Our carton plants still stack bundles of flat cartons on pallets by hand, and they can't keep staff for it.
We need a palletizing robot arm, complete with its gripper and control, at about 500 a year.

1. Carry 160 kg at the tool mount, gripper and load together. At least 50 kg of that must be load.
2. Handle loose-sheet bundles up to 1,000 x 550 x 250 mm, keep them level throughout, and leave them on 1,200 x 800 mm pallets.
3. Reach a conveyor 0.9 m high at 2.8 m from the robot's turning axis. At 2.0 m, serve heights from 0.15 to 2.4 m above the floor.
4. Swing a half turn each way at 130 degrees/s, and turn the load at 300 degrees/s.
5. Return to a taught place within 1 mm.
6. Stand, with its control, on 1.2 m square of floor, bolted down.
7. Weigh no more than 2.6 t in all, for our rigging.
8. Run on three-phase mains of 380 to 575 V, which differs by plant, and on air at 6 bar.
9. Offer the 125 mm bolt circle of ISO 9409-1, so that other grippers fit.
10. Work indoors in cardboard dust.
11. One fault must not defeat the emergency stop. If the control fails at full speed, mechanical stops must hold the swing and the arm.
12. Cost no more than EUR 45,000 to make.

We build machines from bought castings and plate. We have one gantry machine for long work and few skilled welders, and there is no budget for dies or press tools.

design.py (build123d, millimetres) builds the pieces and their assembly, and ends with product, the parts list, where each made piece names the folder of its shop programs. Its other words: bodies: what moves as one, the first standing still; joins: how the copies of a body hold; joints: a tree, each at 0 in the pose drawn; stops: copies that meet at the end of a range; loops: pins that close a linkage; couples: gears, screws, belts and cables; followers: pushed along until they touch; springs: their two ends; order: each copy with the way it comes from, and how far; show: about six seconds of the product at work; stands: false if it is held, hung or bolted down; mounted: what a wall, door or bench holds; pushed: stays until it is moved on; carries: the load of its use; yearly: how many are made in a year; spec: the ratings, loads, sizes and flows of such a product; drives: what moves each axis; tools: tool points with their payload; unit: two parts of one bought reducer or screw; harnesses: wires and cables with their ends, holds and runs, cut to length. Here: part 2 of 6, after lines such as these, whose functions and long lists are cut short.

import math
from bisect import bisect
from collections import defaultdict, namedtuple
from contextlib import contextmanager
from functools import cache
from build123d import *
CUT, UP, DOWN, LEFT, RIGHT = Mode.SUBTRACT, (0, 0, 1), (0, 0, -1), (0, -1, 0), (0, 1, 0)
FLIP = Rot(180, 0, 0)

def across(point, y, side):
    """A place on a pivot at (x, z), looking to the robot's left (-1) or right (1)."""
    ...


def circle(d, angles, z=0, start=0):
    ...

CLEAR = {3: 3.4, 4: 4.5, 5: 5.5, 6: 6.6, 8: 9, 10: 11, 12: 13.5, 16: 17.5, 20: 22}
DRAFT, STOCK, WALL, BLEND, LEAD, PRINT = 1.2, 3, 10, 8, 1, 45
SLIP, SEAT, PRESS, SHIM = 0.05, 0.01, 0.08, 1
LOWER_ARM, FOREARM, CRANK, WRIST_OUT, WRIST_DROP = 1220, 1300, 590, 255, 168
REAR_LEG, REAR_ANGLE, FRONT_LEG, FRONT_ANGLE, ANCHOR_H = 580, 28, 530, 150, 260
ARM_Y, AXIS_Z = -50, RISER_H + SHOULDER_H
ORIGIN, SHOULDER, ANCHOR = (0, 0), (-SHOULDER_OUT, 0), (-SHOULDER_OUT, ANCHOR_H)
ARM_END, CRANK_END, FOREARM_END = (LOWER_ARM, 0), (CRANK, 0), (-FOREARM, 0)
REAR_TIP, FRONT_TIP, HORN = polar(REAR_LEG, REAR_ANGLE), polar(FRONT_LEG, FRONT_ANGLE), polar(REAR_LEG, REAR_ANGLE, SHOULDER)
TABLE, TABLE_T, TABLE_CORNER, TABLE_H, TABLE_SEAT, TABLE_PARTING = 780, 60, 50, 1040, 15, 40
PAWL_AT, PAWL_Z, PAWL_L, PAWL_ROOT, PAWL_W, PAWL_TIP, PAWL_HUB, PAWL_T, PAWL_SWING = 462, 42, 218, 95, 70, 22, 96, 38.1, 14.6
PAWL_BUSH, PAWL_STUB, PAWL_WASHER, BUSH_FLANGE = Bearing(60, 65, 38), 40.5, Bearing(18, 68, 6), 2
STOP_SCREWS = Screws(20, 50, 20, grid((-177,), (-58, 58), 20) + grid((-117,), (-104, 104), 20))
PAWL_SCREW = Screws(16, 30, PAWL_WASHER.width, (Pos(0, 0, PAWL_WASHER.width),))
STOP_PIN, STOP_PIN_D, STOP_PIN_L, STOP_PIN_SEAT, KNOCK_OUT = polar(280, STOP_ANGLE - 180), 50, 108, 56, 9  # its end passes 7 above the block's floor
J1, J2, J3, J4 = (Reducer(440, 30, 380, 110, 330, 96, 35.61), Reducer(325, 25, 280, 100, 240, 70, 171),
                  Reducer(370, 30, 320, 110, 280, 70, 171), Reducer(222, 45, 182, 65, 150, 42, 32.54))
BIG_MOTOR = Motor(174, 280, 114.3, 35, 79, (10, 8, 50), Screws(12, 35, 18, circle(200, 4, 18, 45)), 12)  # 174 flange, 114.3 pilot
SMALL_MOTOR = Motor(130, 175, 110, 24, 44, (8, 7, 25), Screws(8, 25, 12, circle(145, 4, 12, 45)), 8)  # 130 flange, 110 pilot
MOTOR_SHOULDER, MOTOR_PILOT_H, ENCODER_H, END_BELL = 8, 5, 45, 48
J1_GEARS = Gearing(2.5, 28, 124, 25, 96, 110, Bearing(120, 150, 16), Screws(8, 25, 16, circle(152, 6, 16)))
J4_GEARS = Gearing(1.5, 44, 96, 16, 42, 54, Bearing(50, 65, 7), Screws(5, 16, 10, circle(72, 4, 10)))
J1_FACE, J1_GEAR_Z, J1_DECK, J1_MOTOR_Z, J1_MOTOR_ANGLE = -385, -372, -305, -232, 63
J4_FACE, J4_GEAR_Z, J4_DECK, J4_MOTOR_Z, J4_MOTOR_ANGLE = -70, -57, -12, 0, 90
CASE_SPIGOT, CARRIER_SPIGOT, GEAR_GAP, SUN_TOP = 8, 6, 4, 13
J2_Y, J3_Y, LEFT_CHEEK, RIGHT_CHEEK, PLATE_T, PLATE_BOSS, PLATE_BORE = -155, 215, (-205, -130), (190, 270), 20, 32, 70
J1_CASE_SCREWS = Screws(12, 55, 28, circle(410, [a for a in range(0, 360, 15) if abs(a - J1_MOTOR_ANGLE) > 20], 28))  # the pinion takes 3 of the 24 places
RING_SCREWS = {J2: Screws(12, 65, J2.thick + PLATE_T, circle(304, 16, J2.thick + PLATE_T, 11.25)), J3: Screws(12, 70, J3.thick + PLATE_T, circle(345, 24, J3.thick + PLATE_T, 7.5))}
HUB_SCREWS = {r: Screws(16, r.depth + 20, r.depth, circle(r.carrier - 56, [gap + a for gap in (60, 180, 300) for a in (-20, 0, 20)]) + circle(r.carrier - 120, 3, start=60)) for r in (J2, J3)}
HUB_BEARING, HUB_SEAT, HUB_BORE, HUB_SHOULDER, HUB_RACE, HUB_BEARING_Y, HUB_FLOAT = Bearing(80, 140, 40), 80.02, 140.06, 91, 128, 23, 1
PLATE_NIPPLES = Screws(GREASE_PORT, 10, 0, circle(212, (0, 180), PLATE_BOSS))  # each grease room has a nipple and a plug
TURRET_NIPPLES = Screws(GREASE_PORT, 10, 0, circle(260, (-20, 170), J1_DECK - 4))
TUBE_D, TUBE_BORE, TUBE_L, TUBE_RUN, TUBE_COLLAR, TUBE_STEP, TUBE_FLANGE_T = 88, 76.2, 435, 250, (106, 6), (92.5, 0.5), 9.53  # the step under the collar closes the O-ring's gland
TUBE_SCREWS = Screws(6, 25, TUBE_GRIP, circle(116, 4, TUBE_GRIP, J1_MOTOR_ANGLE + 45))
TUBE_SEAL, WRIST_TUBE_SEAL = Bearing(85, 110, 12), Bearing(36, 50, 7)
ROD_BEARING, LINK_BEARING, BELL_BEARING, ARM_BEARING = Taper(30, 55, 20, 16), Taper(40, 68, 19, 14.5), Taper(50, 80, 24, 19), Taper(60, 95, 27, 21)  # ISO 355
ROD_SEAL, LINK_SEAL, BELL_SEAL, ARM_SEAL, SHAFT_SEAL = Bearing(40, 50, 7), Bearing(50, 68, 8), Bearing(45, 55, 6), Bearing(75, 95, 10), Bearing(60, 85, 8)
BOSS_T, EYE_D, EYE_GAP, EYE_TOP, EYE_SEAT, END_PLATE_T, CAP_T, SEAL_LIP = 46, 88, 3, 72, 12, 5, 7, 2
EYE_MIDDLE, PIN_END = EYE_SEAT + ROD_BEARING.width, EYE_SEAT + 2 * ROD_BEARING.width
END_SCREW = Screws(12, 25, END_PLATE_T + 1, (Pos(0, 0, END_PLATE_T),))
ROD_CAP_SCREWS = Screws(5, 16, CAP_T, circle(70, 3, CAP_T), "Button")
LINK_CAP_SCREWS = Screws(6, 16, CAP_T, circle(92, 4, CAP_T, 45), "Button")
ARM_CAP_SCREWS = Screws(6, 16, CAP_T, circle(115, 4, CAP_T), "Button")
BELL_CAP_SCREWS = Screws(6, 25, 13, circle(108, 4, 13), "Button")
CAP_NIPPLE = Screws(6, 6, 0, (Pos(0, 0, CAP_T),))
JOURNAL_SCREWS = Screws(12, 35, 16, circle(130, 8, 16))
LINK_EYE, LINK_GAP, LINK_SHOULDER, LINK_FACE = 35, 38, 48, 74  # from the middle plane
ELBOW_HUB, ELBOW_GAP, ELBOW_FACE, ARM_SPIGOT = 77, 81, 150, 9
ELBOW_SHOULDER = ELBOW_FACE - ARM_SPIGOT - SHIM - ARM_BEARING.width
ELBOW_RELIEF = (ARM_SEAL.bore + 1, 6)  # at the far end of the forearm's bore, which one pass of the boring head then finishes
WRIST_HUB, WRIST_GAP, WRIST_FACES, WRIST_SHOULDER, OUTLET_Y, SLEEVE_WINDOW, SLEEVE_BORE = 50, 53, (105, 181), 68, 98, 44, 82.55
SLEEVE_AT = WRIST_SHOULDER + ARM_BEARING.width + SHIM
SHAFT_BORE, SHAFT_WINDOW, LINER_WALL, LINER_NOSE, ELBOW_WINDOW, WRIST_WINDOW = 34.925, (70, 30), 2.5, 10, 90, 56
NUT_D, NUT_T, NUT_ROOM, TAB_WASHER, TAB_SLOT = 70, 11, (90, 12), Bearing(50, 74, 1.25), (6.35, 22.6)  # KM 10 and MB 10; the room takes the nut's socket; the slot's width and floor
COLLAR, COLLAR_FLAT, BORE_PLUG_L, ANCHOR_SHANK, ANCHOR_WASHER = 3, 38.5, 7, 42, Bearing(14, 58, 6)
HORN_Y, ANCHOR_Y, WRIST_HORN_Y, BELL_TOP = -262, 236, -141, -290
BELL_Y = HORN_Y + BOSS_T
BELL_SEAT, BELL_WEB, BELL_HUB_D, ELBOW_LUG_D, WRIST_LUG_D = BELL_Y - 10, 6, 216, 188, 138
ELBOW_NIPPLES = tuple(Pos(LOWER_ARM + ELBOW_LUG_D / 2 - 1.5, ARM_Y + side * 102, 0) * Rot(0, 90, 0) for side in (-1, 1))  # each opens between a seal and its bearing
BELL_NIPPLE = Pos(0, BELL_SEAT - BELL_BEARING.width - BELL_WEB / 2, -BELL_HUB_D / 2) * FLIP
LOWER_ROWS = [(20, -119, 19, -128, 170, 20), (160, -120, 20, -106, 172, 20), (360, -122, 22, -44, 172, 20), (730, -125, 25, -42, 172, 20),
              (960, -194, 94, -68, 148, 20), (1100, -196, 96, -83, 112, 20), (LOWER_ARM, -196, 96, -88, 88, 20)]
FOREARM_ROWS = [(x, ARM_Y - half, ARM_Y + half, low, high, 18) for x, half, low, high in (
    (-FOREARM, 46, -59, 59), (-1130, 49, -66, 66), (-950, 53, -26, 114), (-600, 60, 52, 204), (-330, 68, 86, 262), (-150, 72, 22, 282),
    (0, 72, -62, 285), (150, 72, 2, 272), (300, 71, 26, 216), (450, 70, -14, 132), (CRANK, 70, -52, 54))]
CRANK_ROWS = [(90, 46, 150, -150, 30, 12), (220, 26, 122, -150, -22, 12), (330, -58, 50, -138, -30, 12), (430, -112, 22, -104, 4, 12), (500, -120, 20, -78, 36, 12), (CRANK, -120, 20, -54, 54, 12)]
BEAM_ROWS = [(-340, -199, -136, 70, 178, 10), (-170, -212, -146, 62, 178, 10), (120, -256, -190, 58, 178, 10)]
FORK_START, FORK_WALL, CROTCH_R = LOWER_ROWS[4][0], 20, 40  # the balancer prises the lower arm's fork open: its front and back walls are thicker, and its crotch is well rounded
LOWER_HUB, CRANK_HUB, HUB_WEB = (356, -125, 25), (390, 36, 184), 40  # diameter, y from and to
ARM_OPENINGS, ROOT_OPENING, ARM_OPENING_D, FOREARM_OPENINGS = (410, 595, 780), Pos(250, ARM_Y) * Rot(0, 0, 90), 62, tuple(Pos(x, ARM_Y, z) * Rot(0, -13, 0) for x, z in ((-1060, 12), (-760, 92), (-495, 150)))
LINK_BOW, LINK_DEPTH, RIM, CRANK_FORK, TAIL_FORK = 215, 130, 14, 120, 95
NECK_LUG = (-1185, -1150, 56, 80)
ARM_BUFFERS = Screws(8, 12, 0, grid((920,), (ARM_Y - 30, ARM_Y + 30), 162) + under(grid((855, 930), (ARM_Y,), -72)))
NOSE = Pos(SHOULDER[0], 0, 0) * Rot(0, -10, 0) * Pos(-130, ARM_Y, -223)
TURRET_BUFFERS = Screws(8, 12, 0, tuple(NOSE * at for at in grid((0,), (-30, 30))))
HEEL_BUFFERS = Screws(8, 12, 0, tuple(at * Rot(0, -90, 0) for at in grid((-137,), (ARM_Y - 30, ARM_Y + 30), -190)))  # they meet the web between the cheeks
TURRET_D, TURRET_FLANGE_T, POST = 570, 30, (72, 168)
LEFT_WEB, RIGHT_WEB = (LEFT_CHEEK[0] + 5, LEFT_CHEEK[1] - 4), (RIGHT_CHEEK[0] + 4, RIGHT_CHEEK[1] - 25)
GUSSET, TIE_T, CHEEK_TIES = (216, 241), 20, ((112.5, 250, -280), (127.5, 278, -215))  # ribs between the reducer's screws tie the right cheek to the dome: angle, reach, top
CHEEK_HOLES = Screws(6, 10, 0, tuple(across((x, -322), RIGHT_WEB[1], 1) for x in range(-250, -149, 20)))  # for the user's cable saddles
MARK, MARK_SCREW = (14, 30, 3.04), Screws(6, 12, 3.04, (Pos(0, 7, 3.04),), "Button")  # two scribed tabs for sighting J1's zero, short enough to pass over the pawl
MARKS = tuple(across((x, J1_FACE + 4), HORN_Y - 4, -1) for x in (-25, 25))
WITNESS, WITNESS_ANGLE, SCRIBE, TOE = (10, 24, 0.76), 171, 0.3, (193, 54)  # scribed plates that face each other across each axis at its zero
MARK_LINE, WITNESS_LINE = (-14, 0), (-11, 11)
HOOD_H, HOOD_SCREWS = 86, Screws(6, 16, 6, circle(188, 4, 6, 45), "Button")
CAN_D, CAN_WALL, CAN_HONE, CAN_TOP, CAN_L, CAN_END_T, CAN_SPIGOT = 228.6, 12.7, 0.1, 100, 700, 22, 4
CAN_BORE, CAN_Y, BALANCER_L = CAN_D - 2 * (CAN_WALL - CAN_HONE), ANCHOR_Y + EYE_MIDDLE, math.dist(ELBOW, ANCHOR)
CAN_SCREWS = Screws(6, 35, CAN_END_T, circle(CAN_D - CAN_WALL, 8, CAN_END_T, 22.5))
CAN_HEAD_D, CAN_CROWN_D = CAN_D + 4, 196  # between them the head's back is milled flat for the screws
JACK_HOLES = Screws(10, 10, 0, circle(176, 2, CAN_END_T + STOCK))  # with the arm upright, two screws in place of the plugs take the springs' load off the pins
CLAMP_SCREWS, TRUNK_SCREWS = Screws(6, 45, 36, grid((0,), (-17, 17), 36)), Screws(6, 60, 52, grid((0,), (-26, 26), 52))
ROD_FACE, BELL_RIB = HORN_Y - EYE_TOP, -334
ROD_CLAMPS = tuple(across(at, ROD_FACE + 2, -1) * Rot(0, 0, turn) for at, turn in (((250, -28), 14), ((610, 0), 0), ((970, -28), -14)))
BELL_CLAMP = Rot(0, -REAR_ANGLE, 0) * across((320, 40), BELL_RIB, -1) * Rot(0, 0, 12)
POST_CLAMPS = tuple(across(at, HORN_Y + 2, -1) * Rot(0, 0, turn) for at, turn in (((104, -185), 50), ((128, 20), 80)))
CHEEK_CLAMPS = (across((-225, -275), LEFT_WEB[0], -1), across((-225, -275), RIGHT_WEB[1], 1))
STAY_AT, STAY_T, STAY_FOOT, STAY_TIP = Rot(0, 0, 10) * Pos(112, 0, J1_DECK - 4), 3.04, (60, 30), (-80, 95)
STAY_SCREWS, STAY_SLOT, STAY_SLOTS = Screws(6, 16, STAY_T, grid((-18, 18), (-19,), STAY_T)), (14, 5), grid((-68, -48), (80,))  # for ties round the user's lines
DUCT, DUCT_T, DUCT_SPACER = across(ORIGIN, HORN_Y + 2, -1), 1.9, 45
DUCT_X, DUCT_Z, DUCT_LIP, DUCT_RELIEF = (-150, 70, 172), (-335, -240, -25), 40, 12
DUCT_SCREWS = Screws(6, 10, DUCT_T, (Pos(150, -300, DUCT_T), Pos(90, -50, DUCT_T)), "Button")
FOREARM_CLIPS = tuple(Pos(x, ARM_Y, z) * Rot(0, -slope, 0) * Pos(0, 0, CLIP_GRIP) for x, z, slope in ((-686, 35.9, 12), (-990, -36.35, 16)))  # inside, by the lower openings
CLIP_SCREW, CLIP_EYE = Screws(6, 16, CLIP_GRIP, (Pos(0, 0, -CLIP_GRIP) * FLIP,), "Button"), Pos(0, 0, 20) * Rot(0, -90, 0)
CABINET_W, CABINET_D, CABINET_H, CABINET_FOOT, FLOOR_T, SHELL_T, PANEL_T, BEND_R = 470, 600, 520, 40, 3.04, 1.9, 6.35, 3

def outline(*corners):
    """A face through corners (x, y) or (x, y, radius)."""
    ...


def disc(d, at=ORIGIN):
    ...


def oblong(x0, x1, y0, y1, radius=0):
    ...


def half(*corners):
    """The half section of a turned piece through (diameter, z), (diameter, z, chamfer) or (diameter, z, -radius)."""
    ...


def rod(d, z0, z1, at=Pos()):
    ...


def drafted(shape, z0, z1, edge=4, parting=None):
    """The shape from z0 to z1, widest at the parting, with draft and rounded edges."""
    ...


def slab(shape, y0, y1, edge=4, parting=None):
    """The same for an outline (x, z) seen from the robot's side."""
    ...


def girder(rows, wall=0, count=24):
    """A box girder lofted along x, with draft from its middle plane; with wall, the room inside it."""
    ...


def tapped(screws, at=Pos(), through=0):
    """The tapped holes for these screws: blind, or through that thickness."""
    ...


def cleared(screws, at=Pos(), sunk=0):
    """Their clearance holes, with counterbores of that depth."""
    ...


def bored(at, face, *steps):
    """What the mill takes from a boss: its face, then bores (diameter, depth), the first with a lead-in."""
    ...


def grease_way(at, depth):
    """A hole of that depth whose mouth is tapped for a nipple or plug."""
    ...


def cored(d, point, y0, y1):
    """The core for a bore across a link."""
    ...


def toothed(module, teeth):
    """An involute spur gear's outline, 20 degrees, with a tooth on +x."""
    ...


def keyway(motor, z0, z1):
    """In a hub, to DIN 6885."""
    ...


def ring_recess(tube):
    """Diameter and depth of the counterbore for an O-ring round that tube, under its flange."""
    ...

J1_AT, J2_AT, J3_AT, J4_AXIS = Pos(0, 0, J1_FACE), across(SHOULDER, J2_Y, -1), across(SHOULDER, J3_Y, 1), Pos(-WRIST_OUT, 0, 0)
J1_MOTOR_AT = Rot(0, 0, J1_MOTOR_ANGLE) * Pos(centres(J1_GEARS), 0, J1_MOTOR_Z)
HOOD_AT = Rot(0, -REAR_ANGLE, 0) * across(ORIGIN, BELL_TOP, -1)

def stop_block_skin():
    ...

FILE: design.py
@cache
def make_stop_block():
    """Its stub is the pawl's pivot, and its two lugs are the anvils."""
    d, top = PAWL_BUSH.bore - SLIP, PAWL_Z + PAWL_STUB
    with BuildPart() as stop:
        add(stop_block_skin())
        revolve(half((0, top), (d, top, LEAD), (d, PAWL_Z), (PAWL_HUB, PAWL_Z), (PAWL_HUB, top + 2 * STOCK), (0, top + 2 * STOCK)), Axis.Z, mode=CUT)
        add([rod(TABLE, -2 * STOCK, 0), *cleared(STOP_SCREWS, sunk=STOP_SCREWS.size), *tapped(PAWL_SCREW, Pos(0, 0, top))], mode=CUT)
    return stop.part


def pawl_outline():
    side = [(0, PAWL_W / 2, 0), (-PAWL_ROOT, PAWL_W / 2, 60), (-PAWL_L, PAWL_TIP / 2, 11)]
    with BuildSketch(mode=Mode.PRIVATE) as flat:
        add(outline(*side, *[(x, -y, r) for x, y, r in side[::-1]]))
        Circle(PAWL_HUB / 2)
    return flat.face()


@cache
def make_stop_pawl():
    """The turret's pin swings it against a lug, so J1 is stopped just past half a turn each way. Wherever it was left, the pin meets its flank."""
    with BuildPart() as pawl:
        extrude(pawl_outline(), PAWL_T, dir=UP)
        add(bored(Pos(0, 0, PAWL_T), PAWL_HUB, (PAWL_BUSH.outer, PAWL_T)), mode=CUT)
        chamfer(pawl.faces().sort_by(Axis.Z)[0].inner_wires()[0].edges(), LEAD)
    return pawl.part


@cache
def make_stop_pin():
    d = STOP_PIN_D + PRESS / 2
    with BuildPart() as pin:
        revolve(half((0, -STOP_PIN_L), (d, -STOP_PIN_L, LEAD), (d, 0, LEAD), (0, 0)), Axis.Z)
    return pin.part


# Turret


def gear_room(gears, face, gear_z, deck, motor_at, axis=Pos()):
    """The cored grease room round a centre gear and its pinion."""
    roof, pinion = gear_z + gears.width + GEAR_GAP, motor_at * Pos(0, 0, -motor_at.position.Z)
    with BuildPart() as room:
        add(rod(gears.module * (gears.wheel + 2) + 12, face - PRINT, roof, axis))
        add(rod(gears.module * (gears.pinion + 2) + 10, gear_z - 5, motor_at.position.Z + PRINT, pinion))
        add(rod(gears.bore - 14, face, deck + PRINT, axis))
    return room.part


def gear_seats(reducer, gears, at, tube):
    """Pilot for the reducer, seat for the centre gear's bearing and bore for the cable tube."""
    roof, bearing = SUN_TOP + gears.width + GEAR_GAP, gears.bearing
    return [bored(at * FLIP, reducer.flange + 30, (reducer.body, CASE_SPIGOT + 1)),
            bored(at * Pos(0, 0, roof) * FLIP, bearing.outer + 6, (bearing.outer, bearing.width), (bearing.outer - 6, bearing.width + 2), (tube, bearing.width + 30))]


def cheek_ring(reducer):
    return reducer.body + (104 if reducer is J2 else 96)


def turret_ribs(top):
    """Shelves along the cheeks' lower edges, and the inner flanges of beam and post."""
    slant = Pos(-286, 0, top - 14) * Rot(0, 48, 0)
    return [slant * drafted(outline((0, -196), (0, HORN_Y + 2, 6), (-110, HORN_Y + 8, 200), (-262, -203), (-262, -196)), -8, 8, 3),
            slant * drafted(outline((0, 235), (0, 252), (-90, 266, 200), (-245, 266), (-245, 235)), -8, 8, 3),
            drafted(outline((-175, -152), (70, -146, 60), (130, -150, 6), (130, -215), (-175, -185)), 160, 175, 4),
            drafted(outline((-60, -166), (70, -148, 60), (126, -150, 6), (126, -215), (-60, -195)), 62, 77, 4),
            Pos(128, 0, 0) * Rot(0, 0, 90) * slab(outline((-200, top - 8), (-126, top - 8), (-126, -312, 8), (-168, -150, 200), (-168, 50, 200), (-152, 166), (-200, 166)), -7, 7, 4)]


def cheek_web(y0, y1):
    low = J1_FACE + 3
    return slab(outline((SHOULDER[0] - 150, -105, 20), (-290, low, 30), (-95, low, 10), (-205, -130, 150), (-215, 40, 20)), y0, y1, 6)


def cheek(reducer, faces, web, side):
    hollow = outline((SHOULDER[0] - 38, -215, 8), (-295, -345, 12), (-262, -345, 8), (-262, -190, 10), (-330, -222, 60))
    with BuildPart() as wall:
        add(cheek_web(*web))
        add(slab(hollow, web[side > 0] - 26, web[side > 0] + 26, 5), mode=CUT)
        add(slab(disc(cheek_ring(reducer), SHOULDER), faces[0] - STOCK * (side < 0), faces[1] + STOCK * (side > 0), 7))
        fillet(wall.edges(Select.NEW), BLEND)
    return wall.part


def cheek_tie(reach, high, top):
    start, low, w = 110, J1_DECK - 16, TIE_T / 2
    with BuildPart() as rib:
        add(Solid.extrude(Plane.YZ.offset(start) * outline((-w - 3, low - 140), (w + 3, low - 140), (w, low, 6), (-w, low, 6)), (reach - start, 0, high - low)))
        split(bisect_by=Plane.XY.offset(top - 20))
    return rib.part


def cheek_heel(top):
    """The right cheek's heel, blended into the flange."""
    with BuildPart() as heel:
        add(cheek_web(*RIGHT_WEB))
        add(block(70, 60, top - 2, top + 30, Pos(-160, RIGHT_WEB[0])), mode=Mode.INTERSECT)
        add(block(90, 90, top - 10, top, Pos(-160, RIGHT_WEB[0])))
        fillet([edge for edge in heel.edges(Select.NEW) if edge.center().Y < GUSSET[0] and edge.center().X > -229], 6)
    return heel.part


@cache
def turret_skin():
    x, floor, top = SHOULDER[0], J1_FACE + 2, J1_FACE + TURRET_FLANGE_T
    post = outline((POST[0], top - 10), (POST[1], top - 10), (POST[1], 190, 20), (0, 190, 8), (0, 62, 8), (POST[0], 50, 40))
    horn = outline((-30, 150), (POST[1] - 4, 150), (HORN[0] + 48, HORN[1]), (HORN[0] - 34, HORN[1] + 34), (10, 182, 60), (-30, 172))
    with BuildPart() as skin:
        with BuildSketch(mode=Mode.PRIVATE) as flange:
            Circle(TURRET_D / 2)
            add(oblong(-400, 400, -400, HORN_Y + 10), mode=CUT)
            add(outline((-296, HORN_Y - 4, 20), (POST[1] + 6, HORN_Y - 4, 14), (POST[1] + 6, 0), (-100, 255), (-296, 255, 20)))
        extrude(Pos(0, 0, floor) * flange.face(), top - floor, dir=UP)
        fillet(skin.faces().sort_by(Axis.Z)[-1].edges(), 6)
        add(drafted(disc(J1.flange + 6), J1_FACE - STOCK, floor + 2, 0, floor + 2))
        add(drafted(disc(372), top - 2, J1_DECK - 4, 14, top - 2))
        fillet(skin.edges(Select.NEW), BLEND)
        add(drafted(disc(150), J1_DECK - 8, J1_DECK + STOCK, 0, J1_DECK - 8))
        fillet(skin.edges(Select.NEW), 3)
        add(J1_MOTOR_AT * drafted(oblong(-92, 92, -92, 92, 20), top - J1_MOTOR_Z + 70, STOCK, 4, -25))
        add(J1_MOTOR_AT * drafted(disc(150), top - J1_MOTOR_Z - 2, -20, 0, top - J1_MOTOR_Z - 2))
        fillet(skin.edges(Select.NEW), BLEND)
        add(slab(outline((-230, -60, 8), (-200, -60, 8), (-80, -295, 160), (-22, top + 14, 8), (-22, top - 20), (-230, top - 20)), *GUSSET, 6))
        fillet(skin.edges(Select.NEW), 7)
        add([cheek(J2, LEFT_CHEEK, LEFT_WEB, -1), cheek(J3, RIGHT_CHEEK, RIGHT_WEB, 1)])
        for angle, reach, high in CHEEK_TIES:
            add(Rot(0, 0, angle) * cheek_tie(reach, high, top))
            fillet(skin.edges(Select.NEW), 5)
        add(cheek_heel(top))
        add(slab(outline((-414, -258, 6), (-285, floor + 4, 6), (-240, floor + 4, 6), (-392, -235, 6)), LEFT_CHEEK[1] - 20, RIGHT_CHEEK[0] + 20, 0))
        add(NOSE * drafted(oblong(-32, 104, -62, 62, 12), -48, 0, 6, 0))
        fillet(skin.edges(Select.NEW), BLEND)
        add(girder(BEAM_ROWS, count=8))
        fillet(skin.edges(Select.NEW), 5)
        with Locations(Pos(BEAM_ROWS[1][0], BEAM_ROWS[1][2]) * Rot(0, 0, -8.6)):
            add([slab(oblong(x0, x0 + 76, 80, 160, 12), -36, 12, 6, 12) for x0 in (0, 88)], mode=CUT)
        add(slab(post, HORN_Y + 2, -186, 6))
        add(slab(horn, HORN_Y + 4, BELL_Y - 4, 0))
        add(slab(disc(104, HORN), HORN_Y - STOCK, BELL_Y, 4))
        add(slab(outline((x - 85, 180), (x + 85, 180), (x + 42, ANCHOR_H + 14), (x - 42, ANCHOR_H + 14)), ANCHOR_Y - BOSS_T + 5, ANCHOR_Y - 4, 0))
        fillet(skin.edges(Select.NEW), BLEND)
        add(slab(disc(94, ANCHOR), ANCHOR_Y - BOSS_T, ANCHOR_Y + STOCK, 4))
        add(drafted(disc(2 * STOP_PIN_D, STOP_PIN), floor, J1_FACE + STOP_PIN_SEAT + 8, 14, floor))
        add(turret_ribs(top))
        add([rod(28, top, top + 130, at) for at in circle(410, (90, 225, 240, 300))], mode=CUT)  # flutes for the reducer's screws
    return skin.part


def turret_cores():
    return [gear_room(J1_GEARS, J1_FACE, J1_GEAR_Z, J1_DECK, J1_MOTOR_AT),
            cored(J2.body, SHOULDER, LEFT_CHEEK[0] - 20, LEFT_CHEEK[1] + 20) + cored(J2.flange + 10, SHOULDER, LEFT_CHEEK[0] - 40, J2_Y - STOCK),
            cored(J3.body, SHOULDER, RIGHT_CHEEK[0] - 20, RIGHT_CHEEK[1] + 20) + cored(J3.flange + 10, SHOULDER, J3_Y + STOCK, RIGHT_CHEEK[1] + 40)]


@cache
def make_turret():
    with BuildPart() as turret:
        add(turret_skin())
        add(turret_cores(), mode=CUT)
        add(gear_seats(J1, J1_GEARS, J1_AT, TUBE_D), mode=CUT)
        add([bored(Pos(0, 0, J1_DECK), 160, ring_recess(TUBE_D)), bored(J1_MOTOR_AT, 250, (BIG_MOTOR.pilot, MOTOR_PILOT_H + 1))], mode=CUT)
        for reducer, at, rise in ((J2, J2_AT, J2_Y - LEFT_CHEEK[0]), (J3, J3_AT, RIGHT_CHEEK[1] - J3_Y)):
            add(bored(at * Pos(0, 0, rise), reducer.body + 106, (reducer.flange + 10, rise), (reducer.body, rise + 30)), mode=CUT)
            add(tapped(RING_SCREWS[reducer], at, 30), mode=CUT)
        add([bored(across(HORN, HORN_Y, -1), 110, (ROD_BEARING.bore, BOSS_T + 1)), bored(across(ANCHOR, ANCHOR_Y, 1), 98, (ANCHOR_SHANK, BOSS_T + 1))], mode=CUT)
        add(cleared(J1_CASE_SCREWS, J1_AT, 3) + tapped(BIG_MOTOR.screws, J1_MOTOR_AT) + tapped(TUBE_SCREWS, Pos(0, 0, J1_DECK)), mode=CUT)
        add([bored(J1_AT * Pos(*STOP_PIN, 2) * FLIP, STOP_PIN_D + 4, (STOP_PIN_D, STOP_PIN_SEAT - 2)), rod(KNOCK_OUT, 0, STOP_PIN_L, J1_AT * Pos(*STOP_PIN))], mode=CUT)
        add(tapped(TURRET_BUFFERS) + tapped(TURRET_NIPPLES, through=40) + tapped(DUCT_SCREWS._replace(length=12), DUCT), mode=CUT)
        add([hole for at in POST_CLAMPS + CHEEK_CLAMPS for hole in tapped(CLAMP_SCREWS, at)], mode=CUT)
        add(tapped(CHEEK_HOLES) + tapped(STAY_SCREWS, STAY_AT) + [hole for at in MARKS for hole in tapped(MARK_SCREW, at)], mode=CUT)
    return turret.part


def scribed(ends, top):
    return block(SCRIBE / 2, ends[1] - ends[0], top - SCRIBE, top, Pos(0, sum(ends) / 2))


@cache
def make_witness_plate():
    with BuildPart() as plate:
        with BuildSketch():
            RectangleRounded(*WITNESS[:2], 1)
        extrude(amount=WITNESS[2])
        add(scribed(WITNESS_LINE, WITNESS[2]), mode=CUT)
    return plate.part


@cache
def make_zero_mark():
    with BuildPart() as mark:
        with BuildSketch():
            RectangleRounded(*MARK[:2], 3)
        extrude(amount=MARK[2])
        add([*cleared(MARK_SCREW), scribed(MARK_LINE, MARK[2])], mode=CUT)
    return mark.part


@cache
def make_cable_tube():
    """Pilot, collar and seal track are cut in one chucking: the turret's bore centres it, and the faced deck aims it."""
    track, (collar, thick), (step, drop), pilot = TUBE_SEAL.bore, TUBE_COLLAR, TUBE_STEP, TUBE_D - SLIP
    deck = TUBE_L - thick
    with BuildPart() as tube:
        revolve(half((TUBE_BORE, 0, 1.5), (track, 0, 1.5), (track, TUBE_RUN), (pilot, TUBE_RUN + 4), (pilot, deck - drop), (step, deck - drop), (step, deck), (collar, deck),
                     (collar, TUBE_L, 0.5), (TUBE_BORE, TUBE_L, LEAD)), Axis.Z)
    return tube.part


@cache
def make_tube_flange():
    """It clamps the tube's collar to the deck."""
    with BuildPart() as flange:
        with BuildSketch():
            Circle(72)
            Circle(TUBE_D / 2 + 1, mode=CUT)
        extrude(amount=TUBE_FLANGE_T)
        add(cleared(TUBE_SCREWS, Pos(0, 0, -TUBE_COLLAR[1])), mode=CUT)
    return flange.part


@cache
def wheel_blank(gears):
    tip, seat, shoulder = gears.module * (gears.wheel + 2), gears.bearing.bore + SEAT, gears.width + GEAR_GAP
    top = shoulder + gears.bearing.width
    with BuildPart() as blank:
        revolve(half((gears.pilot, 0, 0.5), (tip, 0), (tip, gears.width), (gears.bearing.bore + 5, gears.width), (gears.bearing.bore + 5, shoulder), (seat, shoulder),
                     (seat, top, 0.5), (gears.bore, top), (gears.bore, 4), (gears.pilot, 4)), Axis.Z)
        add(cleared(gears.screws, sunk=gears.width - gears.screws.grip), mode=CUT)
    return blank.part


def centre_gear(gears):
    with BuildPart() as gear:
        add(wheel_blank(gears))
        extrude(disc(gears.module * (gears.wheel + 6)) - toothed(gears.module, gears.wheel), gears.width, dir=UP, mode=CUT)
    return gear.part


def pinion_length(motor):
    return (J1_MOTOR_Z - J1_GEAR_Z if motor is BIG_MOTOR else J4_MOTOR_Z - J4_GEAR_Z) + 1 - MOTOR_SHOULDER


@cache
def pinion_blank(gears, motor):
    tip, hub, length, recess = gears.module * (gears.pinion + 2), motor.shaft + 22, pinion_length(motor), 1.5 * motor.tip
    with BuildPart() as blank:
        revolve(half((motor.shaft + 8, 0), (tip, 0), (tip, gears.width + 2), (hub, gears.width + 2), (hub, length, LEAD), (motor.shaft, length, 0.5),
                     (motor.shaft, recess), (motor.shaft + 8, recess)), Axis.Z)
    return blank.part


def pinion(gears, motor):
    with BuildPart() as gear:
        add(pinion_blank(gears, motor))
        extrude(disc(gears.module * (gears.pinion + 6)) - toothed(gears.module, gears.pinion), gears.width + 2, dir=UP, mode=CUT)
        add(keyway(motor, 1.5 * motor.tip, pinion_length(motor)), mode=CUT)
    return gear.part


@cache
def make_j1_centre_gear():
    return centre_gear(J1_GEARS)


@cache
def make_j4_centre_gear():
    return centre_gear(J4_GEARS)


@cache
def make_j1_pinion():
    return pinion(J1_GEARS, BIG_MOTOR)


@cache
def make_j4_pinion():
    return pinion(J4_GEARS, SMALL_MOTOR)


def motor_plate(reducer):
    spigot, pilot = reducer.carrier + 16 - SLIP, PLATE_BOSS - MOTOR_PILOT_H - 1
    with BuildPart() as plate:
        revolve(half((PLATE_BORE, -2), (spigot, -2, 0.5), (spigot, 0), (reducer.flange, 0, LEAD), (reducer.flange, PLATE_T, LEAD), (250, PLATE_T), (250, PLATE_BOSS, 2),
                     (BIG_MOTOR.pilot, PLATE_BOSS, LEAD), (BIG_MOTOR.pilot, pilot), (PLATE_BORE, pilot)), Axis.Z)
        add(cleared(RING_SCREWS[reducer], Pos(0, 0, -reducer.thick)) + tapped(BIG_MOTOR.screws, Pos(0, 0, PLATE_BOSS)) + tapped(PLATE_NIPPLES, through=40), mode=CUT)
    return plate.part


@cache
def make_j2_motor_plate():
    return motor_plate(J2)


@cache
def make_j3_motor_plate():
    return motor_plate(J3)


# Lower arm, crank, forearm and drive link


def hub_hollows(reducer, at):
    """The cup that stands over a reducer, and the hollow behind its web."""
    floor = CARRIER_SPIGOT - reducer.depth
    return [at * drafted(disc(reducer.body + 16), floor, 0, 3, 0), at * drafted(disc(reducer.body + 10), -reducer.depth - HUB_WEB - 45, -reducer.depth - HUB_WEB, 10, -300)]


def hub_seat(reducer, at):
    return [bored(at * Pos(0, 0, CARRIER_SPIGOT - reducer.depth), reducer.carrier + 6, (reducer.carrier, CARRIER_SPIGOT)), *tapped(HUB_SCREWS[reducer], at)]


def fork_gap(x0, gap, radius=16):
    """The slot between two lugs, from x0 outward."""
    return Solid.extrude(Pos(0, ARM_Y, -250) * outline((x0, -gap, radius), (x0 + 400, -gap), (x0 + 400, gap), (x0, gap, radius)), (0, 0, 500))


def link_fork(point):
    """Faces, bores and tapped holes of a fork for the drive link."""
    faces = [across(point, ARM_Y + side * LINK_FACE, side) for side in (-1, 1)]
    return [cut for at in faces for cut in (bored(at, 130, (LINK_BEARING.outer, LINK_FACE - 10)), *tapped(LINK_CAP_SCREWS, at))]


def buffer_pads():
    front, rear = ARM_BUFFERS.places[0].position, ARM_BUFFERS.places[-1].position
    return [drafted(oblong(front.X - 26, front.X + 26, ARM_Y - 58, ARM_Y + 58, 20), front.Z - 28, front.Z, 3), drafted(oblong(rear.X - 102, rear.X + 26, ARM_Y - 26, ARM_Y + 26, 20), rear.Z, rear.Z + 34, 3)]


def stop_lugs():
    """On the hub: the toe that meets the turret's buffers, and the heel that carries its own."""
    x, _, z = HEEL_BUFFERS.places[0].position
    toe = outline((-110, 120), (-110, 138), (-45, TOE[0], 150), (156, TOE[0], 8), (190, 168), (190, 164), (120, 164), (120, 120))
    heel = outline((x, -90, 6), (x, z - 27, 8), (x + 26, z - 27, 8), (x + 26, -116, 8))
    rib = outline((x + 10, -110), (x + 10, z - 22), (x + 40, z - 22, 20), (10, -168), (10, -150))
    return [slab(shape, ARM_Y - half, ARM_Y + half, edge) for shape, half, edge in ((toe, TOE[1], 0), (heel, 54, 3), (rib, 15, 0))]


@cache
def lower_arm_skin():
    web = J2_Y + J2.depth + HUB_WEB
    with BuildPart() as skin:
        add(girder(LOWER_ROWS))
        add(slab(disc(LOWER_HUB[0]), *LOWER_HUB[1:], 8))
        fillet(skin.edges(Select.NEW), BLEND)
        add(slab(disc(ELBOW_LUG_D, ARM_END), ARM_Y - ELBOW_FACE - STOCK, ARM_Y + ELBOW_FACE + STOCK, 5))
        add(buffer_pads())
        fillet(skin.edges(Select.NEW), BLEND)
        add(stop_lugs())
        add(hub_hollows(J2, across(ORIGIN, J2_Y, -1)), mode=CUT)
        add(slab(disc(120), web - 1, HUB_BEARING_Y - 5, 4, web - 1))
        fillet(skin.edges(Select.NEW), BLEND)
        add([slab(disc(d), HUB_BEARING_Y - 6, y + STOCK, 0, HUB_BEARING_Y - 6) for d, y in ((HUB_SHOULDER, HUB_BEARING_Y), (HUB_BEARING.bore + 7, HUB_BEARING_Y + HUB_BEARING.width))])
        add(slab(disc(44), web - 18, 70, 8, 70), mode=CUT)
    return skin.part

@cache
def lower_arm_cores():
    crotch, more = LOWER_ARM - 240, FORK_WALL - WALL
    shank = [row for row in LOWER_ROWS if row[0] < FORK_START]
    fork = [(x, y0, y1, z0 + more, z1 - more, r) for x, y0, y1, z0, z1, r in LOWER_ROWS if x >= FORK_START]
    with BuildPart() as room:
        add(girder(shank + fork, WALL))
        add([rod(LOWER_HUB[0] - 16, -200, 200, across(ORIGIN, ARM_Y, 1)), rod(200, -200, 200, across(ARM_END, ARM_Y, 1))], mode=CUT)
        add(fork_gap(crotch - 12, ELBOW_GAP + 12), mode=CUT)
        add(buffer_pads(), mode=CUT)
        add([rod(ARM_OPENING_D, -60 - PRINT, 175 + PRINT, Pos(x, ARM_Y) * Rot(0, 0, 90)) for x in ARM_OPENINGS])
        add(rod(ARM_OPENING_D, -90 - PRINT, 0, ROOT_OPENING))
    return [room.part, fork_gap(crotch, ELBOW_GAP, CROTCH_R) + cored(ARM_BEARING.outer, ARM_END, ARM_Y - 170, ARM_Y + 170)]


@cache
def make_lower_arm():
    with BuildPart() as arm:
        add(lower_arm_skin())
        add(lower_arm_cores(), mode=CUT)
        add(hub_seat(J2, across(ORIGIN, J2_Y, -1)), mode=CUT)
        for side, screws in ((-1, ARM_CAP_SCREWS), (1, JOURNAL_SCREWS)):
            at = across(ARM_END, ARM_Y + side * ELBOW_FACE, side)
            add([bored(at, 200, (ARM_BEARING.outer, 80)), *tapped(screws, at)], mode=CUT)
        seat = across(ORIGIN, HUB_BEARING_Y, 1)
        add(seat * Solid.revolve(half((0, HUB_BEARING.width), (HUB_SEAT, HUB_BEARING.width, LEAD), (HUB_SEAT, 0), (120, 0), (120, 50), (0, 50)), 360, Axis.Z), mode=CUT)
        add(tapped(ARM_BUFFERS) + tapped(HEEL_BUFFERS) + [hole for at in ELBOW_NIPPLES for hole in grease_way(at, 50)], mode=CUT)
    return arm.part


@cache
def crank_skin():
    web = J3_Y - J3.depth - HUB_WEB
    with BuildPart() as skin:
        add(girder(CRANK_ROWS, count=14))
        add(slab(disc(CRANK_HUB[0]), *CRANK_HUB[1:], 8))
        fillet(skin.edges(Select.NEW), 5)
        add(slab(disc(120, CRANK_END), ARM_Y - LINK_FACE - STOCK, ARM_Y + LINK_FACE + STOCK))
        add(hub_hollows(J3, across(ORIGIN, J3_Y, 1)), mode=CUT)
        add(slab(outline((345, -112, 10), (462, -70, 10), (462, -2, 10), (345, -48, 10)), -30, 120, 6, 120), mode=CUT)
        add(slab(outline((205, -128, 10), (315, -120, 10), (315, -50, 10), (205, -44, 10)), 58, 160, 6, 160), mode=CUT)
        add(slab(disc(HUB_BEARING.outer + 46), HUB_BEARING_Y - STOCK, web + 1, 2, web + 1))
        fillet(skin.edges(Select.NEW), BLEND)
        add(slab(disc(HUB_BEARING.outer - 14), 0, web, 3, 0), mode=CUT)
    return skin.part


def link_fork_core(depth):
    return fork_gap(CRANK - depth, LINK_GAP) + cored(LINK_BEARING.outer, CRANK_END, ARM_Y - 100, ARM_Y + 100)


@cache
def make_crank():
    with BuildPart() as crank:
        add(crank_skin())
        add(link_fork_core(CRANK_FORK), mode=CUT)
        add(hub_seat(J3, across(ORIGIN, J3_Y, 1)), mode=CUT)
        add(bored(across(ORIGIN, HUB_BEARING_Y, -1), HUB_BEARING.outer + 50, (HUB_BORE, HUB_BEARING.width + HUB_FLOAT)), mode=CUT)
        add(link_fork(CRANK_END), mode=CUT)
    return crank.part


@cache
def forearm_skin():
    with BuildPart() as skin:
        add(girder(FOREARM_ROWS, count=36))
        for d, at, wide in ((184, ORIGIN, ELBOW_HUB), (128, FOREARM_END, WRIST_HUB)):
            add(slab(disc(d, at), ARM_Y - wide - STOCK, ARM_Y + wide + STOCK))
            fillet(skin.edges(Select.NEW), BLEND)
        add(slab(disc(120, CRANK_END), ARM_Y - LINK_FACE - STOCK, ARM_Y + LINK_FACE + STOCK))
        add(slab(oblong(*NECK_LUG, 5), ARM_Y - 26, ARM_Y + 26))
    return skin.part


@cache
def forearm_cores():
    with BuildPart() as room:
        add(girder(FOREARM_ROWS, WALL, 36))
        with Locations((-FOREARM + 12, ARM_Y, 100)):
            Box(FOREARM + CRANK - 125, 300, 600, align=(Align.MIN, Align.CENTER, Align.CENTER), mode=Mode.INTERSECT)
        for at, d, window, wide in ((ORIGIN, 124, ELBOW_WINDOW, ELBOW_HUB), (FOREARM_END, 116, WRIST_WINDOW, WRIST_HUB)):
            add([rod(d, window / 2, 100, across(at, ARM_Y, side)) for side in (-1, 1)], mode=CUT)
            add(cored(ARM_SEAL.bore, at, ARM_Y - wide - PRINT, ARM_Y + wide + PRINT))
        for at in FOREARM_OPENINGS:
            with BuildSketch(at):
                SlotOverall(84, 40)
            extrude(amount=75 + PRINT, both=True)
    return [room.part, link_fork_core(TAIL_FORK)]


@cache
def make_forearm():
    with BuildPart() as arm:
        add(forearm_skin())
        add(forearm_cores(), mode=CUT)
        for at, d, wide in ((ORIGIN, 196, ELBOW_HUB), (FOREARM_END, 134, WRIST_HUB)):
            add([bored(across(at, ARM_Y + side * wide, side), d, (ARM_SEAL.bore, wide + 1)) for side in (-1, 1)], mode=CUT)
        add(bored(across(ORIGIN, ARM_Y + ELBOW_HUB, 1), 196, ELBOW_RELIEF), mode=CUT)
        add(link_fork(CRANK_END), mode=CUT)
        add([rod(CLEAR[CLIP_SCREW.size], -WALL - 1, 1, at) for at in FOREARM_CLIPS], mode=CUT)
    return arm.part


@cache
def drive_link_skin():
    inner, wide = LINK_DEPTH - LINK_BOW, LINK_EYE - 2
    end = [(255, inner, 260), (25, 32, 8), (-12, -34, 8), (245, -LINK_BOW, 260)]
    pocket = [(75, -72, 8), (250, RIM - LINK_BOW, 240), (598, RIM - LINK_BOW, 10), (598, inner - RIM, 10), (250, inner - RIM, 270), (100, -26, 8)]
    other = lambda corners: [(LOWER_ARM - x, z, r) for x, z, r in corners[::-1]]
    with BuildPart() as skin:
        add(slab(outline(*end, *other(end)), ARM_Y - wide, ARM_Y + wide))
        for side in (-1, 1):
            add([slab(outline(*corners), *sorted((ARM_Y + side * 8, ARM_Y + side * 40)), 5, ARM_Y + side * 40) for corners in (pocket, other(pocket))], mode=CUT)
        add([slab(disc(104, at), ARM_Y - LINK_EYE - STOCK, ARM_Y + LINK_EYE + STOCK) for at in (ORIGIN, ARM_END)])
        fillet(skin.edges(Select.NEW), BLEND)
    return skin.part


@cache
def make_drive_link():
    with BuildPart() as link:
        add(drive_link_skin())
        add([bored(across(at, ARM_Y + side * LINK_EYE, side), 112, (LINK_SEAL.bore, LINK_EYE + 1)) for at in (ORIGIN, ARM_END) for side in (-1, 1)], mode=CUT)
    return link.part


# Levelling linkage


def eye_boss(at, parting):
    return at * drafted(disc(EYE_D), EYE_GAP, EYE_TOP + STOCK, 3, parting)


def eye_seats(at):
    top = at * Pos(0, 0, EYE_TOP)
    return [bored(top, EYE_D + 4, (ROD_BEARING.outer, EYE_TOP - EYE_SEAT), (ROD_SEAL.outer, EYE_TOP)), *tapped(ROD_CAP_SCREWS, top)]


LOWER_EYES = (across(ORIGIN, HORN_Y, -1), across(ARM_END, HORN_Y, -1))
UPPER_EYES = (across(ORIGIN, BELL_Y, 1), across(FOREARM_END, WRIST_HORN_Y, -1))
LOWER_ROD_Y, UPPER_ROD_Y = ROD_FACE + 24, (BELL_Y + WRIST_HORN_Y) / 2


def eye_core(at):
    return rod(ROD_SEAL.outer - 2 * STOCK - 2, -20, EYE_TOP + 25, at)


def rod_skin(eyes, y, wide, thick, ribs=()):
    x0, x1 = sorted(at.position.X for at in eyes)
    ends = [x0 + 65, *(x0 + x for x in ribs), x1 - 65]
    with BuildPart() as skin:
        add(slab(oblong(x0 + 20, x1 - 20, -wide / 2, wide / 2, 8), y - thick / 2, y + thick / 2))
        for side in (-1, 1):
            add([slab(oblong(a + 5, b - 5, 9 - wide / 2, wide / 2 - 9, 7), *sorted((y + side * 7, y + side * thick)), 4, y + side * thick) for a, b in zip(ends, ends[1:])], mode=CUT)
        add([eye_boss(at, abs(y - at.position.Y)) for at in eyes])
        fillet(skin.edges(Select.NEW), BLEND)
    return skin.part


@cache
def lower_rod_skin():
    with BuildPart() as skin:
        add(rod_skin(LOWER_EYES, LOWER_ROD_Y, 54, 40))
        add([at * drafted(oblong(-18, 18, -30, 30, 8), -44, 0, 3) for at in ROD_CLAMPS])
    return skin.part


@cache
def make_lower_rod():
    with BuildPart() as link:
        add(lower_rod_skin())
        add([cut for at in LOWER_EYES for cut in eye_seats(at)], mode=CUT)
        add([hole for at in ROD_CLAMPS for hole in tapped(CLAMP_SCREWS, at)], mode=CUT)
    return link.part


@cache
def upper_rod_skin():
    return rod_skin(UPPER_EYES, UPPER_ROD_Y, 38, 34, ribs=(130, 195))


@cache
def make_upper_rod():
    with BuildPart() as link:
        add(upper_rod_skin())
        add([cut for at in UPPER_EYES for cut in eye_seats(at)], mode=CUT)
    return link.part


@cache
def bell_crank_skin():
    middle = (HORN_Y + BELL_Y) / 2
    with BuildPart() as skin:
        for length, angle in ((FRONT_LEG, FRONT_ANGLE), (REAR_LEG, REAR_ANGLE)):
            with Locations(Rot(0, -angle, 0)):
                add(slab(outline((10, -92, 10), (length, -50, 10), (length, 50, 10), (10, 92, 10)), HORN_Y + 2, BELL_Y - 2))
                add(slab(outline((125, -68, 14), (length - 70, -41, 14), (length - 70, 41, 14), (125, 68, 14)), HORN_Y - 5, middle - 1, 5, HORN_Y - 5), mode=CUT)
                add(slab(disc(112, (length, 0)), HORN_Y - STOCK, BELL_Y + STOCK))
                fillet(skin.edges(Select.NEW), BLEND)
        add(Rot(0, -REAR_ANGLE, 0) * slab(outline((122, 50, 6), (285, 44, 20), (295, 6, 10), (350, 6, 10), (350, 70, 10), (122, 74, 6)), BELL_RIB, middle, 3, middle))
        add(slab(disc(BELL_HUB_D), BELL_TOP - STOCK, BELL_Y + STOCK, 4, middle))
        fillet(skin.edges(Select.NEW), BLEND)
    return skin.part


@cache
def make_bell_crank():
    top, web = across(ORIGIN, BELL_TOP, -1), BELL_SEAT - BELL_BEARING.width
    with BuildPart() as crank:
        add(bell_crank_skin())
        add(bored(top, 220, NUT_ROOM, (BELL_BEARING.outer, web - BELL_WEB - BELL_TOP), (BELL_BEARING.outer - 8, 80)), mode=CUT)
        add(bored(top * Pos(0, 0, -NUT_ROOM[1]), NUT_ROOM[0] - 2, (BELL_BEARING.outer, 2 * LEAD)), mode=CUT)
        add(bored(across(ORIGIN, BELL_Y, 1), 230, (SHAFT_SEAL.outer, SHAFT_SEAL.width + 1), (BELL_BEARING.outer, BELL_Y - web)), mode=CUT)
        add([bored(across(at, HORN_Y, -1), 120, (ROD_BEARING.bore, BOSS_T + STOCK)) for at in (FRONT_TIP, REAR_TIP)], mode=CUT)
        add([bored(across(at, BELL_Y, 1), 230, (ROD_BEARING.bore, 5)) for at in (FRONT_TIP, REAR_TIP)], mode=CUT)
        add(tapped(BELL_CAP_SCREWS, top) + tapped(HOOD_SCREWS, HOOD_AT) + tapped(CLAMP_SCREWS, BELL_CLAMP) + grease_way(BELL_NIPPLE, 80), mode=CUT)
    return crank.part


@cache
def elbow_hood_skin():
    with BuildPart() as skin:
        add(drafted(disc(208), 0, HOOD_SCREWS.grip, 1.5, 0))
        for wall, mode in ((0, Mode.ADD), (5, CUT)):
            for z, flats in ((0, 166), (HOOD_H - 26 - wall / 2, 156), (HOOD_H - wall, 112 + wall)):
                with BuildSketch(Plane.XY.offset(z)) as section:
                    RegularPolygon(flats / 2 - wall, 8, major_radius=False, rotation=22.5)
                    fillet(section.vertices(), 14 - wall)
            loft(ruled=True, mode=mode)
        extrude(Plane.YZ.offset(40) * outline((-20, -1), (20, -1), (17, HOOD_H - 7, 10), (-17, HOOD_H - 7, 10)), 70, dir=(1, 0, 0), mode=CUT)
    return skin.part


@cache
def make_elbow_hood():
    with BuildPart() as hood:
        add(elbow_hood_skin())
        add(cleared(HOOD_SCREWS), mode=CUT)
    return hood.part


def duct_face():
    (x0, x1, x2), (z0, z1, z2), bend = DUCT_X, DUCT_Z, BEND_R + DUCT_T
    return outline((x0, z0 + bend), (x2 - bend, z0 + bend), (x2 - bend, z2), (x1, z2, 6), (x1, z1, 20), (x0, z1, 6))


@cache
def make_duct_cover():
    (x0, _, x2), (z0, _, z2), bend = DUCT_X, DUCT_Z, BEND_R + DUCT_T
    lip = outline((-2 * bend, 0), (-DUCT_T, 0, BEND_R), (-DUCT_T, -DUCT_LIP), (0, -DUCT_LIP), (0, DUCT_T, bend), (-2 * bend, DUCT_T))
    with BuildPart() as cover:
        extrude(duct_face(), DUCT_T)
        extrude(Pos(x2, z2) * Rot(90, 0, 0) * lip, z2 - z0 - DUCT_RELIEF, dir=LEFT)
        extrude(Pos(x0, z0) * Rot(0, 0, -90) * Rot(90, 0, 0) * lip, x2 - x0 - DUCT_RELIEF, dir=(1, 0, 0))
        add(cleared(DUCT_SCREWS), mode=CUT)
    return cover.part


def stay_face():
    (x, z), w, bend = STAY_TIP, STAY_FOOT[0] / 2, BEND_R + STAY_T
    return outline((-w, bend), (w, bend), (w, 45, 10), (-w, z, 10), (x, z, 5), (x, z - 30, 5), (-55, z - 30, 10), (-w, 35, 10))


@cache
def make_cable_stay():
    (wide, foot), bend = STAY_FOOT, BEND_R + STAY_T
    with BuildPart() as stay:
        extrude(Plane.YZ * outline((0, 0, bend), (0, 2 * bend), (-STAY_T, 2 * bend), (-STAY_T, STAY_T, BEND_R), (-foot, STAY_T), (-foot, 0)), wide / 2, both=True)
        extrude(Plane.XZ * stay_face(), STAY_T, dir=LEFT)
        with BuildSketch(Plane.XZ), Locations(*STAY_SLOTS):
            SlotOverall(*STAY_SLOT, rotation=90)
        extrude(amount=STAY_T, mode=CUT)
        add(cleared(STAY_SCREWS), mode=CUT)
    return stay.part


# Pins, shafts and caps


def rod_journal(z):
    """The end of a pin that carries an eye, whose boss face lies at z."""
    seat = ROD_BEARING.bore + SEAT
    return (ROD_SEAL.bore, z + EYE_SEAT, 1.5), (seat, z + EYE_SEAT, -1), (seat, z + PIN_END - 1, LEAD), (0, z + PIN_END - 1)


def eye_pin(shank, *collar):
    with BuildPart() as pin:
        revolve(half((0, 1 - BOSS_T), (shank, 1 - BOSS_T, LEAD), (shank, 0, -1), *collar, *rod_journal(0)), Axis.Z)
        add(tapped(END_SCREW, Pos(0, 0, PIN_END)) + tapped(END_SCREW, Pos(0, 0, -BOSS_T) * FLIP), mode=CUT)
    return pin.part


@cache
def make_rod_pin():
    return eye_pin(ROD_BEARING.bore + 0.03, (ROD_SEAL.bore, 0))


@cache
def make_anchor_pin():
    """The balancer's full pull bends its shank with 90 MPa and its journal with 150."""
    return eye_pin(ANCHOR_SHANK + 0.06, (ROD_SEAL.outer - 1, 0), (ROD_SEAL.outer - 1, 2), (ROD_SEAL.bore, 2, -2))


@cache
def make_end_plate():
    with BuildPart() as plate:
        revolve(half((CLEAR[12], 0), (40, 0, 0.5), (40, END_PLATE_T, 0.5), (CLEAR[12], END_PLATE_T)), Axis.Z)
    return plate.part


def bearing_cap(d, bearing, spigot, screws, *inside, nipple=False):
    """Its spigot enters the housing's bore, behind the bearing's outer ring; inside are the corners of its middle, from the top down."""
    outer, inner = bearing.outer - SLIP, bearing.outer - 9
    inside = inside or ((0, CAP_T), (0, 0), (inner, 0))
    with BuildPart() as cap:
        revolve(half(*inside, (inside[-1][0], -spigot), (outer, -spigot, 0.5), (outer, 0), (d, 0), (d, screws.grip, 2)), Axis.Z)
        add(cleared(screws) + tapped(CAP_NIPPLE, through=CAP_T) * nipple, mode=CUT)
    return cap.part


@cache
def make_rod_cap():
    return bearing_cap(86, ROD_BEARING, EYE_TOP - PIN_END - SHIM, ROD_CAP_SCREWS, nipple=True)


@cache
def make_link_cap():
    return bearing_cap(113, LINK_BEARING, LINK_FACE - LINK_SHOULDER - LINK_BEARING.width - SHIM, LINK_CAP_SCREWS, nipple=True)


@cache
def make_wrist_cap():
    return bearing_cap(132, ARM_BEARING, ARM_SPIGOT, ARM_CAP_SCREWS)


@cache
def make_elbow_ring():
    lip, floor = SHAFT_SEAL.bore + 4, CAP_T - SEAL_LIP
    return bearing_cap(132, ARM_BEARING, ARM_SPIGOT, ARM_CAP_SCREWS, (lip, CAP_T, LEAD), (lip, floor), (SHAFT_SEAL.outer, floor))


@cache
def make_bell_ring():
    lip, floor = BELL_SEAL.bore + 4, BELL_CAP_SCREWS.grip - SEAL_LIP
    return bearing_cap(126, BELL_BEARING._replace(outer=NUT_ROOM[0]), 6, BELL_CAP_SCREWS, (lip, BELL_CAP_SCREWS.grip, LEAD), (lip, floor), (BELL_SEAL.outer, floor),
                       (BELL_SEAL.outer, floor - BELL_SEAL.width, 0.5), (TAB_WASHER.outer + 4, floor - BELL_SEAL.width))


def collared(d, hub, shoulder):
    """The middle of a pin or shaft, which is pressed in until its collar meets the hub's face."""
    return (d, -shoulder, LEAD), (d, hub), (round(d) + 2 * COLLAR, hub), (round(d) + 2 * COLLAR, hub + COLLAR), (d, hub + COLLAR), (d, shoulder, LEAD)


@cache
def make_link_pin():
    seat, end = LINK_BEARING.bore + SEAT, LINK_SHOULDER + LINK_BEARING.width
    with BuildPart() as pin:
        revolve(half((0, -end), (seat, -end, LEAD), (seat, -LINK_SHOULDER), *collared(LINK_SEAL.bore + PRESS, LINK_EYE, LINK_SHOULDER), (seat, LINK_SHOULDER), (seat, end, LEAD), (0, end)), Axis.Z)
    return pin.part


BELL_STEP = ARM_Y - BELL_SEAT
NUT_Z = BELL_STEP + 2 * BELL_BEARING.width + BELL_WEB
NUT_RELIEF = (BELL_BEARING.bore - 2.4, NUT_Z - 3, 3)  # root, z, width
NUT_END, TAB_SLOT_Z = NUT_Z + NUT_T + 3, NUT_Z - 1


def hollow_shaft(hub, shoulder, *end):
    """The cables enter by the bore and leave by the window at the elbow, and the other way round at the wrist; a flat on the collar, in line with the window, keys it in the press tool."""
    seat, middle, low = ARM_BEARING.bore + SEAT, ARM_SEAL.bore + PRESS, -shoulder - ARM_BEARING.width
    with BuildPart() as shaft:
        revolve(half((SHAFT_BORE, low, LEAD), (seat, low, LEAD), (seat, -shoulder), *collared(middle, hub, shoulder), (seat, shoulder), *end, (SHAFT_BORE, end[-1][1], 3)), Axis.Z)
        with BuildSketch(Plane.YZ):
            SlotOverall(*SHAFT_WINDOW, rotation=90)
        extrude(amount=middle, mode=CUT)
        with Locations((COLLAR_FLAT, 0, hub)):
            Box(COLLAR, middle, COLLAR, align=(Align.MIN, Align.CENTER, Align.MIN), mode=CUT)
    return shaft.part


@cache
def make_elbow_shaft():
    (root, z, wide), d = NUT_RELIEF, BELL_BEARING.bore
    with BuildPart() as shaft:
        add(hollow_shaft(ELBOW_HUB, ELBOW_SHOULDER, (ARM_BEARING.bore + SEAT, BELL_STEP, LEAD), (d + SEAT, BELL_STEP), (d + SEAT, z), (root, z), (root, z + wide), (d, z + wide),
                         (d, NUT_END, LEAD), (BELL_SEAL.bore, NUT_END), (BELL_SEAL.bore, NUT_END + BELL_SEAL.width, LEAD)))
        with BuildSketch(Plane.YZ.offset(TAB_SLOT[1])):
            SlotCenterPoint((0, NUT_END), (0, TAB_SLOT_Z), TAB_SLOT[0])
        extrude(amount=d, mode=CUT)
    return shaft.part


@cache
def make_window_liner():
    """It lines a shaft's window and stands over the bore's edge; the bundle turns round one of its two noses."""
    (long, wide), low, high = SHAFT_WINDOW, SHAFT_BORE / 2 - 1.5, ARM_SEAL.bore / 2 - 0.5
    middle, r, flare = (low + high) / 2, wide / 2 - LINER_WALL, LINER_WALL - 1.5
    with BuildPart() as liner:
        with BuildSketch(Plane.YZ):
            SlotOverall(long - 0.2, wide - 0.2, rotation=90)
        extrude(amount=high)
        add(Pos(0, 0, -long / 2) * plain_tube(2 * low, 2 * high, long), mode=Mode.INTERSECT)
        with BuildPart(mode=CUT):
            for x, back, side in ((0, LINER_NOSE - 1.5, flare), (low, LINER_NOSE - 1.5, flare), (low + 3, 3, 0.5), (middle - 3, 0.4, 0), (middle, 0, 0), (middle + 3, 0.4, 0),
                                  (high - 3, 3, 0.5), (high + 0.1, LINER_NOSE - 1.5, flare)):
                with BuildSketch(Plane.YZ.offset(x)):
                    SlotOverall(long - 2 * (LINER_NOSE - back), 2 * (r + side), rotation=90)
            loft(ruled=True)
    return liner.part


@cache
def make_wrist_shaft():
    return hollow_shaft(WRIST_HUB, WRIST_SHOULDER, (ARM_BEARING.bore + SEAT, SLEEVE_AT + SHAFT_SEAL.width, LEAD))


@cache
def make_balancer_journal():
    outer, inner, flange, reach = ARM_BEARING.outer - SLIP, ARM_BEARING.outer - 9, JOURNAL_SCREWS.grip, ANCHOR_Y - ARM_Y - ELBOW_FACE
    with BuildPart() as journal:
        revolve(half((0, -5), (inner, -5), (inner, -ARM_SPIGOT), (outer, -ARM_SPIGOT, 0.5), (outer, 0), (157, 0), (157, flange, 2), (76, flange, 8), (76, 70), (52, reach - 4),
                     (ROD_SEAL.bore, reach - 4, -4), *rod_journal(reach)), Axis.Z)
        add(cleared(JOURNAL_SCREWS) + tapped(END_SCREW, Pos(0, 0, reach + PIN_END)), mode=CUT)
    return journal.part


# Balancer

CAN_EYE = across(ORIGIN, -EYE_MIDDLE, 1)


@cache
def can_head_skin():
    low = CAN_TOP - CAN_END_T - STOCK
    with BuildPart() as skin:
        revolve(half((0, 30), (52, 30), (56, low - 19), (150, low), (CAN_HEAD_D - 1.3, low), (CAN_HEAD_D, CAN_TOP + CAN_SPIGOT + STOCK), (0, CAN_TOP + CAN_SPIGOT + STOCK)), Axis.Z)
        add(eye_boss(CAN_EYE, EYE_MIDDLE))
    return skin.part


@cache
def make_can_head():
    seat = CAN_TOP - CAN_END_T
    with BuildPart() as head:
        add(can_head_skin())
        revolve(half((0, CAN_TOP + CAN_SPIGOT), (CAN_BORE - 0.6, CAN_TOP + CAN_SPIGOT), (CAN_BORE - 0.6, CAN_TOP), (250, CAN_TOP), (250, 120), (0, 120)), Axis.Z, mode=CUT)
        revolve(half((CAN_CROWN_D, seat - 2 * STOCK), (250, seat - 2 * STOCK), (250, seat), (CAN_CROWN_D, seat)), Axis.Z, mode=CUT)
        add(eye_seats(CAN_EYE) + cleared(CAN_SCREWS, lid := Pos(0, 0, CAN_TOP) * FLIP) + tapped(JACK_HOLES, lid, CAN_END_T + STOCK + CAN_SPIGOT), mode=CUT)
    return head.part


@cache
def make_can_tube():
    with BuildPart() as tube:
        with BuildSketch():
            Circle(CAN_D / 2)
            Circle(CAN_BORE / 2, mode=CUT)
        extrude(amount=CAN_L)
        add(tapped(CAN_SCREWS, FLIP) + tapped(CAN_SCREWS, Pos(0, 0, CAN_L)), mode=CUT)
    return tube.part
